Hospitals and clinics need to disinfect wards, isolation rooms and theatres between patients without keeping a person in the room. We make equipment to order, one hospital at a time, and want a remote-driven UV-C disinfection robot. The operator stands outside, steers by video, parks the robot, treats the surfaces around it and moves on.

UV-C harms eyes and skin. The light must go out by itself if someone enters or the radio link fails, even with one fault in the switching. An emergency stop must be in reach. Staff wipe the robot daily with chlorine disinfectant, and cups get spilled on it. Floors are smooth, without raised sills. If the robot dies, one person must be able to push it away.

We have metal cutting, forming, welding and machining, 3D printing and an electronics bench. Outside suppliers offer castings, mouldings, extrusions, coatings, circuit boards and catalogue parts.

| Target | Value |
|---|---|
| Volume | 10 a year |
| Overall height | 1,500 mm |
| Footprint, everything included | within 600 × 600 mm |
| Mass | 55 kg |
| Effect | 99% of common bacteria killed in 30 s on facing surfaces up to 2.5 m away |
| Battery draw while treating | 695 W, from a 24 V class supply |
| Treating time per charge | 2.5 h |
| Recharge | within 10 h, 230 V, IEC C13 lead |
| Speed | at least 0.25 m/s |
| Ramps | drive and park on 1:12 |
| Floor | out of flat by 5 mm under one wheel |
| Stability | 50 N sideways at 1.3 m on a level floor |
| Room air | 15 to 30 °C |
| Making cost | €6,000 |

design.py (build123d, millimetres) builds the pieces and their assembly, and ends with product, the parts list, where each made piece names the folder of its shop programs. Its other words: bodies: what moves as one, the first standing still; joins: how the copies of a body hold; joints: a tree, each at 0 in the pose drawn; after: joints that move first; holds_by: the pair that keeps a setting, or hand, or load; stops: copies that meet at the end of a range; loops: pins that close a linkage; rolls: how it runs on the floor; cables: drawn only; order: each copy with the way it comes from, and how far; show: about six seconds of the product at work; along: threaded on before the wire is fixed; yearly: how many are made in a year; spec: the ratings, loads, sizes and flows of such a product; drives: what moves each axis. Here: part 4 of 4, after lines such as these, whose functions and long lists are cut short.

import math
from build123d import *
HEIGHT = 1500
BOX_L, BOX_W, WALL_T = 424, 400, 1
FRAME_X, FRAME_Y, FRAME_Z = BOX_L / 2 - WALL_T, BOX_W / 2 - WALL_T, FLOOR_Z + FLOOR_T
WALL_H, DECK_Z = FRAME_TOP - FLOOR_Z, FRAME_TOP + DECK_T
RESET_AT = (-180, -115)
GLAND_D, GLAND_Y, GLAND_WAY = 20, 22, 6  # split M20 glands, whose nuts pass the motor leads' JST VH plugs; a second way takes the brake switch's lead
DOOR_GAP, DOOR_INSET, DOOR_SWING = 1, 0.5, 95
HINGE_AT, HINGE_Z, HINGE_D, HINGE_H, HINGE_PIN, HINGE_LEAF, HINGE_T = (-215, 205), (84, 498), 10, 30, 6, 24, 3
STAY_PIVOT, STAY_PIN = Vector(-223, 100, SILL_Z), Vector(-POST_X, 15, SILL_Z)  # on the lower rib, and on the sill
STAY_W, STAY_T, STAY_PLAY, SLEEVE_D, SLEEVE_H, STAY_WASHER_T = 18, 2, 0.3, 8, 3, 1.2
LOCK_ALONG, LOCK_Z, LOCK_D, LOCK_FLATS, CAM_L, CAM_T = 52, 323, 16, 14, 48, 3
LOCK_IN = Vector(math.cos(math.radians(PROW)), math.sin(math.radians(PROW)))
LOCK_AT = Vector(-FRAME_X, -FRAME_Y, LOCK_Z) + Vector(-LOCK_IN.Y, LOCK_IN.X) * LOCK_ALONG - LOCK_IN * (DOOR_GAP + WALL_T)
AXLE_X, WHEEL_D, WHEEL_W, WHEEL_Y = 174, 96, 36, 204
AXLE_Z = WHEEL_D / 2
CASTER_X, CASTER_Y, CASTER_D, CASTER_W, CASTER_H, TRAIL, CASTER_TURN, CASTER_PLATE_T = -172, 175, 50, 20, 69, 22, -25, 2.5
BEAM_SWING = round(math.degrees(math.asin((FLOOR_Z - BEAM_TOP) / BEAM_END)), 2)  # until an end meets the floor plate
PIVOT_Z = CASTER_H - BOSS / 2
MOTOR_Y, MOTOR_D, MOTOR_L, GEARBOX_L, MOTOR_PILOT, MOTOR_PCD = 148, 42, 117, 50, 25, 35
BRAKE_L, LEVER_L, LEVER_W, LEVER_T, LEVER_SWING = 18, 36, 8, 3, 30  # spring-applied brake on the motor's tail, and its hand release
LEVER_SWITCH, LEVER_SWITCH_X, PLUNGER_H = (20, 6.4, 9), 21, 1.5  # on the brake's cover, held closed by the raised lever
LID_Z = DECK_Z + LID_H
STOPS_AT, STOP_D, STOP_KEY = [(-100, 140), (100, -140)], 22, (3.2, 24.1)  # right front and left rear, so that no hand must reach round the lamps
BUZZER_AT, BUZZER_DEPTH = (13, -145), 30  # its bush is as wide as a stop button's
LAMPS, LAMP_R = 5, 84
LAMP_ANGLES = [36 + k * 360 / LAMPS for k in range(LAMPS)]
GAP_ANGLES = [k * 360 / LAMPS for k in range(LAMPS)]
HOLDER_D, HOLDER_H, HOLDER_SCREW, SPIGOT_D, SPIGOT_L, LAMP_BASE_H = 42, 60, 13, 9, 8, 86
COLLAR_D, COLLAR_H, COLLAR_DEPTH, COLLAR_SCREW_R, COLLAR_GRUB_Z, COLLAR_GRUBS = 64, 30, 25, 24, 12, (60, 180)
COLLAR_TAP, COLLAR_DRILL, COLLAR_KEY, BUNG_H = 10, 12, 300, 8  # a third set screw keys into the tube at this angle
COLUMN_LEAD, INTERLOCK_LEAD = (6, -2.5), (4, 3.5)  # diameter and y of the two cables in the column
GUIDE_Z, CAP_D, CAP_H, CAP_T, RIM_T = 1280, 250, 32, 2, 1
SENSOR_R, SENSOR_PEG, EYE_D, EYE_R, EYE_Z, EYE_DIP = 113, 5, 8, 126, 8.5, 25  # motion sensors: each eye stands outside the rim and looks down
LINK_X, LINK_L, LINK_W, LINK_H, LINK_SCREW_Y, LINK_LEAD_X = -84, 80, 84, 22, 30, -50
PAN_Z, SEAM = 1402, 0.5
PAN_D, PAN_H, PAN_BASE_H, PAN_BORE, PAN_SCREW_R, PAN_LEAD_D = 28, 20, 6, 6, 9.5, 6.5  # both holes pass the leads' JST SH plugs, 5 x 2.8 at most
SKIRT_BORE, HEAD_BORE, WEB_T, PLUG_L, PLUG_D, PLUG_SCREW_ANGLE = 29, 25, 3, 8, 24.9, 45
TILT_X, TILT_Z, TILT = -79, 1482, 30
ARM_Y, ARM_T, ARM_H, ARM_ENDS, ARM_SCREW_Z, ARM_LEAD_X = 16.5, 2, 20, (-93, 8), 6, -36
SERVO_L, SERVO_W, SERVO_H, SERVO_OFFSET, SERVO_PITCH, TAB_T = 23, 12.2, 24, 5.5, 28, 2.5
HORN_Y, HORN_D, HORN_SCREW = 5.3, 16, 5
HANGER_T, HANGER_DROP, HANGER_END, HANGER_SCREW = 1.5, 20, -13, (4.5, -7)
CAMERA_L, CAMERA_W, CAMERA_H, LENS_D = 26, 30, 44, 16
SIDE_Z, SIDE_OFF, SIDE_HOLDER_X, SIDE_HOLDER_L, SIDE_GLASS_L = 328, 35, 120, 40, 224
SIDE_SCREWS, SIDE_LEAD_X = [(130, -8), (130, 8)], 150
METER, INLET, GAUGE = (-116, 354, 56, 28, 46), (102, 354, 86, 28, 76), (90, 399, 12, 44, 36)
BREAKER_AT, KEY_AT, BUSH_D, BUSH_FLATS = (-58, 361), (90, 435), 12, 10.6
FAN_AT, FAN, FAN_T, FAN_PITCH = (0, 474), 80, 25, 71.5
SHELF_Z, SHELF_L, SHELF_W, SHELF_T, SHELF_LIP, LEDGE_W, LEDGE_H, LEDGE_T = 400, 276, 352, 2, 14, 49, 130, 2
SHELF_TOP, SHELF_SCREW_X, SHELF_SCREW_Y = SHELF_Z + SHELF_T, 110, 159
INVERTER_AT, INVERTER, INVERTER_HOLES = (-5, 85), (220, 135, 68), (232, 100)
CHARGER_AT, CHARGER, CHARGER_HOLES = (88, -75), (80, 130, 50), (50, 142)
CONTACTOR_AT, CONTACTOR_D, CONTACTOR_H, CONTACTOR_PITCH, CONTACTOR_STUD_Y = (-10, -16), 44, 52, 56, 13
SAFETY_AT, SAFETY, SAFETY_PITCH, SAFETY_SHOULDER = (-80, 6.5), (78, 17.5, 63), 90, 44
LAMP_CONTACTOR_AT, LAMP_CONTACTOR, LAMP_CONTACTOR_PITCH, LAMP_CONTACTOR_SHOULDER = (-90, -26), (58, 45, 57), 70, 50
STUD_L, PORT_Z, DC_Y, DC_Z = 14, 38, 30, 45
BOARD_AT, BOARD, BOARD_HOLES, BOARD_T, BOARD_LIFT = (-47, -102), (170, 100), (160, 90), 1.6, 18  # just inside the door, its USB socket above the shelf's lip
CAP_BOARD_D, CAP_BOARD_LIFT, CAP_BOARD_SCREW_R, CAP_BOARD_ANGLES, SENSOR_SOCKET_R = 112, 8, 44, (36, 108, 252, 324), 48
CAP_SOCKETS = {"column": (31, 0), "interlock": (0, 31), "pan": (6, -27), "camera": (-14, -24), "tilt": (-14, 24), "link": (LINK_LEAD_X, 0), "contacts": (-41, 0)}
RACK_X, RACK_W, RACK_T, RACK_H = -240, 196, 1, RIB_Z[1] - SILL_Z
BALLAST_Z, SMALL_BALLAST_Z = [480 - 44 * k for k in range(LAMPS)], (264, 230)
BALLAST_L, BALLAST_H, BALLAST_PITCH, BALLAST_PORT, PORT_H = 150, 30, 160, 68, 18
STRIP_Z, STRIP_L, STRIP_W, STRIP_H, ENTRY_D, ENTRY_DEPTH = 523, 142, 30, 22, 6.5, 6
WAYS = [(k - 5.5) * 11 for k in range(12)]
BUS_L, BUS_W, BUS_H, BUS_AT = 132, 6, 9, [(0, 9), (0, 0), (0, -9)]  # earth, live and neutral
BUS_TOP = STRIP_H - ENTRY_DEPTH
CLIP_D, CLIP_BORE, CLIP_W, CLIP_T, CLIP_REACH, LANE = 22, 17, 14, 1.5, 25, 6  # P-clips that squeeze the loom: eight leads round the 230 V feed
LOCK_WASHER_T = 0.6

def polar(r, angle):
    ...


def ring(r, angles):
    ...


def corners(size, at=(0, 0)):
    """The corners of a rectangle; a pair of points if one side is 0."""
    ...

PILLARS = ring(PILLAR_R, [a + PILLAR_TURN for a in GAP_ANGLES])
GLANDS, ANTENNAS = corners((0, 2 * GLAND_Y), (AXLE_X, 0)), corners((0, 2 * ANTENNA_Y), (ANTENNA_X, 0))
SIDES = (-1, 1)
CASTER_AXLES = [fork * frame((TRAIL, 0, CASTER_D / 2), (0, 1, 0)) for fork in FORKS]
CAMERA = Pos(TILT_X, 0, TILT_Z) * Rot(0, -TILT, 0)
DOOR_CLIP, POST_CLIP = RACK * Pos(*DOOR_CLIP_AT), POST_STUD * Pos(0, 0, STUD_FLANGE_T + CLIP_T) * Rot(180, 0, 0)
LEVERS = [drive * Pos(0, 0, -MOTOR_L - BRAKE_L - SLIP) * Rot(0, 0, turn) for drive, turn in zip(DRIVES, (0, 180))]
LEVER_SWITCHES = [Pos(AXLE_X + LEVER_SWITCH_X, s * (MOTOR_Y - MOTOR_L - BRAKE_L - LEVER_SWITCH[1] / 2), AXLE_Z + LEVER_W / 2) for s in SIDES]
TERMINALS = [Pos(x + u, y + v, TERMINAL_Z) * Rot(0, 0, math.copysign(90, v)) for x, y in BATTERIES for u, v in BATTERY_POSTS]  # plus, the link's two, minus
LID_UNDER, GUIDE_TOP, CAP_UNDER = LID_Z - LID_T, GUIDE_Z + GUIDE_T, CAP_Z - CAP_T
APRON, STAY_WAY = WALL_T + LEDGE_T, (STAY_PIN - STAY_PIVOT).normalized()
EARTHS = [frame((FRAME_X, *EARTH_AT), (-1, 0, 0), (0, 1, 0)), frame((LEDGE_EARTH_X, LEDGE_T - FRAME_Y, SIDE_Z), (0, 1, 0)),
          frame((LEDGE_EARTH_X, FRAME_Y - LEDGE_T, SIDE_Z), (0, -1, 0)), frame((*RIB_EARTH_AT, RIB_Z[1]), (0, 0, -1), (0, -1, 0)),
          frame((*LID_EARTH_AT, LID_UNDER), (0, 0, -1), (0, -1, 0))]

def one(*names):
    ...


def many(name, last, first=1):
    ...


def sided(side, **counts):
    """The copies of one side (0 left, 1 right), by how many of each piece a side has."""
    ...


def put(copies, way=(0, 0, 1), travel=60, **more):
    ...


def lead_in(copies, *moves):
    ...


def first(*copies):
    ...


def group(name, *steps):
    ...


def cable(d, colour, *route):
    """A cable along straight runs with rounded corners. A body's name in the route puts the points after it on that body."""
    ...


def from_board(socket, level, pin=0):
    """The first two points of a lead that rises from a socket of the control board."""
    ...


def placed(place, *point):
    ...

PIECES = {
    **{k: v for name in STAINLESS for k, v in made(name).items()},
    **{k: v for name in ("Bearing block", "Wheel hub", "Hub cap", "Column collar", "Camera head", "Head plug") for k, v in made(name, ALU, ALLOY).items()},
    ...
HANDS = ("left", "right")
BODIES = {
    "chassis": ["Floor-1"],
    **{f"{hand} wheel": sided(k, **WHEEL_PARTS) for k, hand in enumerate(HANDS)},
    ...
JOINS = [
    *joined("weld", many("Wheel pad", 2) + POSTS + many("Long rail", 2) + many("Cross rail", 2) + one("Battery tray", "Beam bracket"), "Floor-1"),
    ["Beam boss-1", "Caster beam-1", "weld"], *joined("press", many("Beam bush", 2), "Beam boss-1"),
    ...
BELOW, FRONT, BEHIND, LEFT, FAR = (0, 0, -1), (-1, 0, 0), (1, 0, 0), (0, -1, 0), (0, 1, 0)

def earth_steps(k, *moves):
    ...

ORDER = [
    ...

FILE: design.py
    group("top", first("Lid-1"), put(many("Lamp cup", LAMPS) + ["Earth stud-5"]), *earth_steps(5, (0, 0, -60)),
          put(many("Stop button", 2) + one("Buzzer")), put(many("Stop button nut", 2) + one("Buzzer nut"), BELOW),
          put("@rail"), put(many("Rail strip", 2) + one("Backing ring"), BELOW), put(many("Rail screw", 6), BELOW),
          put("@column", travel=340), put(many("Foot screw", LAMPS), travel=740), *[put(f"@holder {k}", travel=740) for k in range(1, LAMPS + 1)],
          put(many("Holder screw", 2 * LAMPS) + one("Column grommet"), BELOW),
          put("Cable bung-1"), put("Column collar-1"), put("Collar key screw-1", (*polar(1, COLLAR_KEY), 0), 220),
          *[put(f"Collar set screw-{k + 1}", (*polar(1, a), 0), 220) for k, a in enumerate(COLLAR_GRUBS)]),
    put("@top", travel=120), put(many("Lid screw", 4), travel=100),
    *[put([f"Column lamp {part}-{k}" for part in ("base", "ferrule", "tube")], travel=700) for k in range(1, LAMPS + 1)],
    put("@guide"), put(many("Guide screw", 3)), put("Cap board-1"), put(many("Cap board screw", 4)),
    # cap and camera
    group("camera", first("Camera-1"), put("Camera hanger-1", placed(Rot(0, -TILT, 0), 0, 0, 1)), put(many("Camera screw", 2), placed(Rot(0, -TILT, 0), 0, 0, 1))),
    group("post", first("Post foot-1"), put("Post tube-1"), put("Motor seat-1"), put(one("Pan stator", "Pan rotor")), put(many("Pan screw", 4), BELOW, 120),
          put("Lead bush-1", BELOW, 120), put("Camera head-1"), put(many("Pan screw", 8, 5) + ["Lead bush-2"], travel=100), put("Head plug-1"),
          put("Plug screw-1", (*polar(1, PLUG_SCREW_ANGLE), 0)),
          put("Head bush-1", FRONT), put("Camera arm-1", FAR), put(many("Arm screw", 2), FAR), put("Lead bush-3", LEFT),
          put(one("Tilt servo", "Servo spline"), FAR), put(many("Servo screw", 2), FAR), put("Servo horn-1", LEFT), put("Horn screw-1", LEFT),
          put("@camera", LEFT), put(many("Hanger screw", 2), LEFT)),
    group("cap", first("Cap disc-1"), put(many("Cap pillar", LAMPS), BELOW), put("Cap rim-1", BELOW), put("Radio link-1"), put(many("Link screw", 2), BELOW),
          put("@post", travel=160), put(many("Post screw", 3), BELOW), lead_in("Link shade-1", (0, 0, 14), (0, -200, 0)),
          put(many("Jack nut", 2)), put(many("Antenna plug", 2) + many("Antenna", 2))),
    put("@cap"), *[lead_in(f"Pillar screw-{k + 1}", (0, 0, -30), (3 * x, 3 * y, 0)) for k, (x, y) in enumerate(PILLARS)],
]

# Rails
#   25.6 V, 27 A (35 A with both wheels at peak): two LiFePO4 blocks in series, 50 A fuse, 40 A breaker; 10 mm2 leads.
#   25.6 V logic, 1.5 A: from the breaker's side of the contactor to the control board, fuse F1, key switch; converter, gauge, pan motor, buzzer.
#   25.6 V stop chain, 0.9 A: from the key switch through both stop buttons, the charger's inhibit contact and both brake switches;
#     coil, fan, brakes, relays K2 to K4, and the safety relay with K1 and the lamp contactor's coil.
#   25.6 V switched: behind the contactor; the inverter, and on the board (fuse F2, 7 A peak) both H-bridges and the hour meter.
#   5 V, 2 A: converter on the control board; Nano, watchdog, gyro, and through the column cable link, sensors, servo and camera.
#   230 V, 2.7 A: inverter, lamp contactor (live and neutral; the earth runs through), terminal strip, seven ballasts, lamps.
#   230 V, 1.4 A: fused inlet, charger; its 29.2 V 10 A go to the battery's side of the breaker, which so cuts off battery and charger alike.
#   Earth: inlet to the welded box; from the box a lead each to the lid and to the strip's earth bar; from that bar to door, inverter and ballasts,
#     ten conductors in twelve ways.
# Drives and inputs
#   Wheel motors: a DRV8871 each, limited to 3.5 A, through relay K3 or K4; one four-core lead each, for motor and brake. No encoders.
#   Brakes: 2.9 N m a wheel without power; Q6 lifts them and closes K3 and K4. Pushed by hand, with the levers down, the motors are open circuit.
#   Brake switches: a two-core lead each, to J14 and J15. With either lever down nothing drives or lights, and the Nano sounds the buzzer.
#   Gyro and accelerometer A2: holds the heading, and stops the wheels if the box starts to rear.
#   Pan motor: its own driver and encoder, by a four-core lead from the cap board. Tilt servo and camera: two leads through its hollow shaft.
#   Lamps: lit only while the robot stands on its brakes, as the motion sensors see truly only from a standing base; while the brakes are lifted, Q7 holds K1 off.
#     The robot travels dark, stops, and lets the sensors settle; then the operator starts the lamps by radio, from outside the room.
#     The Nano sees the safety relay set when the feedback loop opens. It sounds the buzzer for 20 s, and only then lets Q7 free K1; if the relay drops, the wait starts anew.
#   Safety relay: two channels, each through one contact of every motion sensor and of the link, in a cable of their own. Motion, a lost link, the operator's stop,
#     an open lead, a short across the channels or loss of 5 V drops it without the Nano. It stays off until the link's start contact closes and opens again.
#     One output feeds K1, on the inverter's remote input; the other feeds the lamp contactor. Either alone puts the lamps out.
#     It starts only if both channels have opened, the lamp contactor's mirror contact is closed and the inverter's status contact shows its output dead;
#     the Nano reads that feedback loop too, and reports a stuck cut-off. The reset button clears such a fault or an emergency stop, and lights nothing.
#   Contactor: K2 first fills the inverter's capacitors through 33 ohms; Q1 closes it once the switched rail is up. A rail that stays up shows a weld.
#   Watchdog U4: Q1 and Q6 stay on only while the Nano sends pulses. Either stop button, the key and a plugged-in mains cord cut wheels and lamps, and brake.
#   Fan: runs with the contactor. Hour meter: transistor Q4, with the lamps. Buzzer: transistor Q3. Link: serial, by the cap board.
# Plugs, JST: key switch XA 2, stop buttons XH 3, charger and brake switches XH 2, coil, fan and buzzer PH 2, gauge PH 3, reset ZH 2, hour meter ZH 3;
#   in the cap, motion sensors PH 6, interlock XH 6, link contacts ZH 6. No contact's lead mates with a socket that feeds a load.
# A lead of several cores is drawn as one, to its live terminal; plugs on the boards' sockets and lugs on the units' studs are left off
WALL_X = BOX_L / 2
BREAKER_X, BREAKER_Y, BREAKER_Z = WALL_X - 30, *BREAKER_AT
STUD_TOP, BESIDE_BATTERY = SHELF_TOP + CONTACTOR_H + STUD_L, 168
PLUS, MINUS, LINK_ENDS = placed(TERMINALS[0], 41, 0, 10), placed(TERMINALS[3], 24, 0, 4.5), [placed(post, 24, 0, 4.5) for post in TERMINALS[1:3]]
LIVE, SWITCHED = ((CONTACTOR_AT[0], CONTACTOR_AT[1] + s * CONTACTOR_STUD_Y) for s in SIDES)
DC_X, DC_LEVEL, PORT_LEVEL = INVERTER_AT[0] + INVERTER[0] / 2 + STUD_L, SHELF_TOP + DC_Z, SHELF_TOP + PORT_Z
PLUS_Y, MINUS_Y = INVERTER_AT[1] - DC_Y, INVERTER_AT[1] + DC_Y
CHARGER_X = [CHARGER_AT[0] + s * CHARGER[0] / 2 for s in SIDES]
LOOM_Z, LOOM_FOOT, WELL_X, FAN_OUT_X = 520, 130, 165, -190  # the loom lies under the lid and hangs beside the hinges; the well is the room behind the shelf
CAP_BOARD_TOP, PAN_TOP = GUIDE_Z + CAP_BOARD_LIFT + BOARD_T, PAN_Z + PAN_H
LOOP_Z, MOTOR_LEVEL, LUG_ENDS = CAP_UNDER - 8, 474, [placed(place, 12, 0, LOCK_WASHER_T + 2.5) for place in EARTHS]
SENSOR_LEVEL, BAR_X, PORT_X, EARTH_BAR_Z = CAP_BOARD_TOP + 3, RACK_X + BUS_TOP, RACK_X + PORT_H, STRIP_Z + BUS_AT[0][1]
SAFETY_PORTS = [Vector(*p, SHELF_TOP + SAFETY_SHOULDER) for p in corners((0.75 * SAFETY[0], 0), SAFETY_AT)]
COIL_PORT, MAINS_IN, _, MAINS_OUT = (Vector(*p, SHELF_TOP + LAMP_CONTACTOR_SHOULDER) for p in corners((0.75 * LAMP_CONTACTOR[0], 24), LAMP_CONTACTOR_AT))
INVERTER_X, REMOTE_Y, OVER_INVERTER = INVERTER_AT[0] - INVERTER[0] / 2, 40, 492
POST_LOOM, DOOR_LOOM = (placed(clip, CLIP_REACH, 0, CLIP_D / 2) for clip in (POST_CLIP, DOOR_CLIP))


def down_to(port, level):
    """The last two points of a lead that drops from the height level onto a terminal."""
    return (port.X, port.Y, level), port


def lever_lead(k, level):
    """From the control board through the second way of a gland, and over the brake to its switch."""
    x, y, port = GLANDS[k][0] + GLAND_WAY, GLANDS[k][1], placed(LEVER_SWITCHES[k], 0, 0, PLUNGER_H + LEVER_SWITCH[2])
    over_brake = AXLE_Z + MOTOR_D / 2 + 1
    return cable(2.2, "yellow", *from_board(f"{HANDS[k]} lever", level), (x, y, level), (x, y, over_brake), *down_to(port, over_brake))


def up_column(lead, level, socket):
    """From the height level up the column, to the mouth of a socket on the cap board, which faces inward."""
    y, top, at = lead[1], CAP_BOARD_TOP + 4, Vector(CAP_SOCKETS[socket])
    return (0, y, level), (0, y, top), at - at.normalized() * 6 + Vector(0, 0, top)


def in_loom(i, j):
    """A lead's place in the round loom, from its middle; i counts rearward and j to the right, from -1 to 1."""
    return Vector(i, j).normalized() * LANE if i or j else Vector()


def lane(i, j):
    """y and z of a lead of the loom on its way forward under the lid."""
    return POST_LOOM.Y + in_loom(i, j).Y, LOOM_Z - in_loom(i, j).X


def onto_door(i, j, top, port, out=FAN_OUT_X):
    """From the height top a lead drops through the post's clip, hangs free beside the hinges, turns up through the door's clip, and goes to its port."""
    (x, y, _), (u, v, _), foot = POST_LOOM + in_loom(i, j), DOOR_LOOM + in_loom(i, -j), LOOM_FOOT - in_loom(i, j).Y
    return (x, y, top), (x, y, POST_LOOM.Z), "door", (x, y, foot), (u, v, foot), (u, v, DOOR_LOOM.Z), (u, v, port[2] - 55), (out, *port[1:]), port


def past_ledge(lug, top):
    """From an earth lug on a ledge's apron, round the ledge and up to the height top."""
    x, y = lug.X + 10, math.copysign(FRAME_Y - LEDGE_W - 5, lug.Y)
    return lug, (x, lug.Y, SIDE_Z), (x, y, SIDE_Z), (x, y, top)


def lamp_lead(i, j, z, *start):
    """From a holder, by the points start, along the loom to the ballast at the height z."""
    y, level = lane(i, j)
    x0, y0 = start[-1][:2]
    turn = [(x0 - 30, y0 + 30, level)] * (x0 == SIDE_LEAD_X and y0 < 0)
    way_in = (x0 - 30, y, level) if x0 == SIDE_LEAD_X else (x0, y, level)
    return cable(5, "white", *start, (x0, y0, level), *turn, way_in, *onto_door(i, j, level, (PORT_X, BALLAST_PORT, z)))


def service_loop(socket, *points):
    """From a socket of the cap board, with slack to lift the cap and unplug it."""
    return (*CAP_SOCKETS[socket], CAP_BOARD_TOP), *[(x, y, LOOP_Z) for x, y in (CAP_SOCKETS[socket], *points)]


def head_lead(socket, y):
    """From the cap board up through the pan motor's shaft and into the head, to the height of the tilt axis."""
    side = math.copysign(1, y)
    return *service_loop(socket, (-24, 48 * side), (0, 48 * side), (0, y)), "head", (0, y, PAN_TOP + 20), (0, y, TILT_Z)


CABLES = [
    cable(7, "red", *LINK_ENDS),
    cable(7, "red", PLUS, (PLUS.X, -BESIDE_BATTERY, PLUS.Z), (120, -BESIDE_BATTERY, PLUS.Z), (BREAKER_X + 2, -100, PLUS.Z), (BREAKER_X + 2, BREAKER_Y, PLUS.Z),
          (BREAKER_X + 2, BREAKER_Y, BREAKER_Z - 28)),
    cable(7, "red", (BREAKER_X, BREAKER_Y, BREAKER_Z + 28), (BREAKER_X, BREAKER_Y, STUD_TOP - 6), (130, LIVE[1], STUD_TOP - 6), (LIVE[0] + 5, LIVE[1], STUD_TOP - 6)),
    cable(7, "red", (SWITCHED[0] + 5, SWITCHED[1], STUD_TOP - 6), (WELL_X - 10, SWITCHED[1], STUD_TOP - 6), (WELL_X - 10, PLUS_Y, DC_LEVEL), (DC_X, PLUS_Y, DC_LEVEL)),
    cable(7, "black", (DC_X, MINUS_Y, DC_LEVEL), (WELL_X, MINUS_Y, DC_LEVEL), (WELL_X, MINUS_Y, MINUS.Z),
          (WELL_X, BESIDE_BATTERY, MINUS.Z), (MINUS.X, BESIDE_BATTERY, MINUS.Z), MINUS),
    cable(3, "red", *from_board("supply", 480, -8), (*LIVE, 480), (*LIVE, STUD_TOP)),
    cable(3, "black", *from_board("supply", 492, -2), (DC_X - 4, MINUS_Y, 492), (DC_X - 4, MINUS_Y, DC_LEVEL + 6)),
    cable(3, "red", *from_board("supply", 484, 6), (*SWITCHED, 484), (*SWITCHED, STUD_TOP)),
    cable(5, "red", (CHARGER_X[1], -100, PORT_LEVEL), (160, -100, PORT_LEVEL), (160, -100, 316), (BREAKER_X - 4, BREAKER_Y, 316), (BREAKER_X - 4, BREAKER_Y, BREAKER_Z - 28)),
    cable(5, "black", (CHARGER_X[1], -18, PORT_LEVEL), (146, -18, PORT_LEVEL), (146, -18, 486), (DC_X - 10, MINUS_Y, 486), (DC_X - 10, MINUS_Y, DC_LEVEL + 6)),
    cable(3, "yellow", *from_board("charger", 488), (32, -45, 488), (32, -45, PORT_LEVEL), (CHARGER_X[0], -45, PORT_LEVEL)),
    cable(6, "black", (WALL_X - 32, *INLET[:2]), (150, *INLET[:2]), (150, CHARGER_AT[1], INLET[1]),
          (150, CHARGER_AT[1], PORT_LEVEL), (CHARGER_X[1], CHARGER_AT[1], PORT_LEVEL)),
    cable(3, "green", (WALL_X - 32, 82, INLET[1]), (WELL_X, 82, INLET[1]), (WELL_X, 56, INLET[1]),
          LUG_ENDS[0] + Vector(0, 14), LUG_ENDS[0]),
    cable(3, "green", *past_ledge(LUG_ENDS[1], 540), LUG_ENDS[4] - Vector(0, 20), LUG_ENDS[4]),
    cable(3, "green", *past_ledge(LUG_ENDS[2], LOOM_Z), (-170, *lane(0, -1)), *onto_door(0, -1, LOOM_Z, (BAR_X, WAYS[-2], EARTH_BAR_Z))),
    cable(3, "green", "door", LUG_ENDS[3], LUG_ENDS[3] - Vector(0, 12), (LUG_ENDS[3].X, 100, EARTH_BAR_Z + 4), (FAN_OUT_X + 6, 80, EARTH_BAR_Z + 4),
          (FAN_OUT_X + 6, WAYS[-3], EARTH_BAR_Z), (BAR_X, WAYS[-3], EARTH_BAR_Z)),
    *[cable(6, "black", *from_board(f"{hand} motor", MOTOR_LEVEL), (*gland, MOTOR_LEVEL), (*gland, AXLE_Z + MOTOR_D / 2)) for hand, gland in zip(HANDS, GLANDS)],
    lever_lead(0, 500), lever_lead(1, 509),
    cable(3, "grey", *from_board("coil", PORT_LEVEL), placed(Pos(*CONTACTOR_AT), *polar(CONTACTOR_D / 2, 229), PORT_LEVEL)),
    cable(3, "yellow", *from_board("stop", 500), (*STOPS_AT[0], 500), (*STOPS_AT[0], LID_Z - 45)),
    # on to the second stop, in series; the return core runs back past the first
    cable(3, "yellow", (STOPS_AT[0][0] + STOP_D / 2, STOPS_AT[0][1], LID_Z - 38), (STOPS_AT[1][0], STOPS_AT[0][1], LID_Z - 38),
          (STOPS_AT[1][0], STOPS_AT[1][1] + STOP_D / 2, LID_Z - 38)),
    cable(2.2, "grey", *from_board("buzzer", LID_Z - BUZZER_DEPTH)),
    cable(3, "yellow", *from_board("key", 496), (WELL_X, KEY_AT[0], 496), (WELL_X, *KEY_AT), (WALL_X - 32, *KEY_AT)),
    cable(3, "grey", *from_board("fan", 483), (62, 160, 483), (62, 186, 483), (FAN_AT[0] + FAN / 2, 186, 483)),
    cable(3, "grey", *from_board("remote", 478), (INVERTER_X - 14, REMOTE_Y, 478), (INVERTER_X - 14, REMOTE_Y, PORT_LEVEL), (INVERTER_X, REMOTE_Y, PORT_LEVEL)),
    cable(3, "yellow", *from_board("lamp contactor", 468), *down_to(COIL_PORT, 468)),
    cable(4, "yellow", *from_board("safety", 496), *down_to(SAFETY_PORTS[0], 496)),
    cable(INTERLOCK_LEAD[0], "yellow", *down_to(SAFETY_PORTS[1], 512)[::-1], *up_column(INTERLOCK_LEAD, 512, "interlock")),
    cable(3, "grey", *from_board("meter", 460), (172, METER[0], 460), (172, *METER[:2]), (WALL_X - 22, *METER[:2])),
    cable(3, "grey", *from_board("gauge", 480), (140, -40, 480), (176, 68, 480), (176, 68, GAUGE[1]), (176, *GAUGE[:2]), (WALL_X - 15, *GAUGE[:2])),
    cable(3, "grey", *from_board("reset", 468), (*RESET_AT, 468), (*RESET_AT, DECK_Z - 24)),
    cable(6, "black", (INVERTER_X - 10, INVERTER_AT[1], PORT_LEVEL), (-150, INVERTER_AT[1], PORT_LEVEL), (-150, INVERTER_AT[1], OVER_INVERTER), *down_to(MAINS_IN, OVER_INVERTER)),
    cable(6, "black", *down_to(MAINS_OUT, LOOM_Z)[::-1], (MAINS_OUT.X, *lane(0, 0)), *onto_door(0, 0, LOOM_Z, (BAR_X, WAYS[-1], STRIP_Z), FAN_OUT_X + 10)),
    *[cable(4, "white", "door", (BAR_X, way, STRIP_Z), (FAN_OUT_X, way, STRIP_Z), (FAN_OUT_X, -BALLAST_PORT, z), (PORT_X, -BALLAST_PORT, z))
      for way, z in zip(WAYS, (*BALLAST_Z, *SMALL_BALLAST_Z))],
    *[lamp_lead(i, j, z, (*at, LID_Z - SPIGOT_L)) for (i, j), z, at in zip(((-1, 1), (-1, 0), (-1, -1), (1, -1), (0, 1)), BALLAST_Z, ring(LAMP_R, LAMP_ANGLES))],
    *[lamp_lead(1, j, z, (SIDE_LEAD_X, s * (BOX_W / 2 - 4), SIDE_Z), (SIDE_LEAD_X, s * 144, SIDE_Z)) for j, z, s in zip((0, 1), SMALL_BALLAST_Z, SIDES)],
    cable(COLUMN_LEAD[0], "grey", *from_board("column", 528), *up_column(COLUMN_LEAD, 528, "column")),
    *[cable(2.5, "grey", (*polar(CAP_BOARD_D / 2 - 2, a), SENSOR_LEVEL), (*polar(SENSOR_R - 7, a), SENSOR_LEVEL)) for a in GAP_ANGLES],
    *[cable(2.2, colour, *service_loop(socket, (-32, 14 * s), (-32, 46 * s), (LINK_LEAD_X, 46 * s), (LINK_LEAD_X, 2 * s)), (LINK_LEAD_X, 2 * s, CAP_UNDER - 0.5))
      for socket, colour, s in (("link", "grey", -1), ("contacts", "yellow", 1))],
    cable(2.2, "black", *service_loop("pan", (24, -48), (50, -20), (PAN_SCREW_R, 0)), (PAN_SCREW_R, 0, PAN_Z)),
    cable(2.2, "black", *head_lead("tilt", 1.3), (ARM_LEAD_X, 1.3, TILT_Z), (ARM_LEAD_X, 30, TILT_Z), (TILT_X + SERVO_OFFSET + SERVO_L / 2, 30, TILT_Z)),
    cable(2.2, "black", *head_lead("camera", -1.3), (-26, -1.3, TILT_Z), (-50, -26, TILT_Z), (-60, -26, TILT_Z),
          "camera", placed(CAMERA, 0, -26, 0), placed(CAMERA, 0, -26, -HANGER_DROP - 8), placed(CAMERA, 0, -CAMERA_W / 2, -HANGER_DROP - 8)),
]

product = {
    "name": "UV-C disinfection robot",
    "yearly": 10,
    "pieces": PIECES,
    "bodies": BODIES,
    "joins": JOINS,
    "joints": [
        *[{"name": f"{hand} wheel", "type": "hinge", "on": "chassis", "moves": f"{hand} wheel", "at": [AXLE_X, s * (WHEEL_Y + WHEEL_W / 2), AXLE_Z], "axis": [0, 1, 0]}
          for hand, s in zip(HANDS, SIDES)],
        {"name": "beam", "type": "hinge", "on": "chassis", "moves": "beam", "at": [CASTER_X, 0, PIVOT_Z], "axis": [1, 0, 0], "range": [-BEAM_SWING, BEAM_SWING],
         "holds_by": "load"},
        *[{"name": f"{hand} swivel", "type": "hinge", "on": "beam", "moves": f"{hand} fork", "at": [CASTER_X, s * CASTER_Y, CASTER_H - 6], "axis": [0, 0, 1]}
          for hand, s in zip(HANDS, SIDES)],
        *[{"name": f"{hand} caster", "type": "hinge", "on": f"{hand} fork", "moves": f"{hand} caster", "at": axle.position, "axis": [*polar(1, CASTER_TURN + 90), 0]}
          for hand, axle in zip(HANDS, CASTER_AXLES)],
        *[{"name": f"{hand} brake release", "type": "hinge", "on": "chassis", "moves": f"{hand} lever", "at": placed(lever, 0, 0, -LEVER_T / 2), "axis": [0, 1, 0],
           "range": [0, LEVER_SWING], "holds_by": sided(k, Gearmotor=1, Brake_lever=1)} for k, (hand, lever) in enumerate(zip(HANDS, LEVERS))],
        {"name": "pan", "type": "hinge", "on": "chassis", "moves": "head", "at": [0, 0, PAN_Z + PAN_H / 2], "axis": [0, 0, 1], "range": [-175, 175]},
        {"name": "tilt", "type": "hinge", "on": "head", "moves": "camera", "at": [TILT_X, HORN_Y + 6, TILT_Z], "axis": [0, 1, 0], "range": [-20, 70]},
        {"name": "door", "type": "hinge", "on": "chassis", "moves": "door", "at": [*HINGE_AT, LOCK_Z], "axis": [0, 0, -1], "range": [0, DOOR_SWING],
         "after": {"lock": 90}, "holds_by": ["Stay spring washer-1", "Door stay-1"]},
        {"name": "stay", "type": "hinge", "on": "door", "moves": "stay", "at": STAY_PIVOT + Vector(0, 0, SLEEVE_H / 2), "axis": [0, 0, 1]},
        {"name": "lock", "type": "hinge", "on": "door", "moves": "lock", "at": LOCK_AT, "axis": LOCK_IN * -1, "range": [0, 90],
         "holds_by": ["Lock body-1", "Lock barrel-1"]},
    ],
    "stops": [{"joint": "door", "at": 0, "between": ["Door rib-1", "Frame post-1"]}, {"joint": "door", "at": DOOR_SWING, "between": ["Door stay-1", "Stay sleeve-1"]},
              *[{"joint": "beam", "at": s * BEAM_SWING, "between": ["Caster beam-1", "Floor-1"]} for s in SIDES]],
    "loops": [{"between": ["stay", "chassis"], "type": "slot", "at": STAY_PIN + Vector(0, 0, SLEEVE_H / 2), "axis": [0, 0, 1], "along": STAY_WAY}],
    "rolls": {"along": [-1, 0, 0], "wheels": [[f"{hand} wheel", f"Tyre-{k + 1}"] for k, hand in enumerate(HANDS)]
              + [[f"{hand} caster", f"Caster wheel-{k + 1}"] for k, hand in enumerate(HANDS)]},
    "drives": [
        *[{"joint": f"{hand} wheel", "by": sided(k, Gearmotor=1, Gearmotor_shaft=1), "rated": 3.3, "peak": 6, "speed": 360, "brake": True}
          for k, hand in enumerate(HANDS)],
        {"joint": "pan", "by": one("Pan stator", "Pan rotor"), "rated": 0.03, "peak": 0.06, "speed": 60},
        {"joint": "tilt", "by": one("Tilt servo", "Servo spline"), "rated": 0.07, "peak": 0.18, "speed": 90},
    ],
    "cables": CABLES,
    "order": ORDER,
    "show": [
        {"move": {"left swivel": -CASTER_TURN, "right swivel": -CASTER_TURN, "roll": 60}, "seconds": 0.6},
        {"move": {"roll": 800, "tilt": 25}, "seconds": 2.6},
        {"light": True, "seconds": 1},
        {"move": {"pan": 100, "tilt": -10}, "seconds": 1.7},
        {"move": {"pan": -80, "tilt": 45}, "seconds": 3},
        {"move": {"pan": 0, "tilt": 0}, "seconds": 1.4},
    ],
    "spec": {"grams": 55000, "size": [None, None, HEIGHT], "volts": 25.6, "watts": 695, "run_hours": 2.5},
}
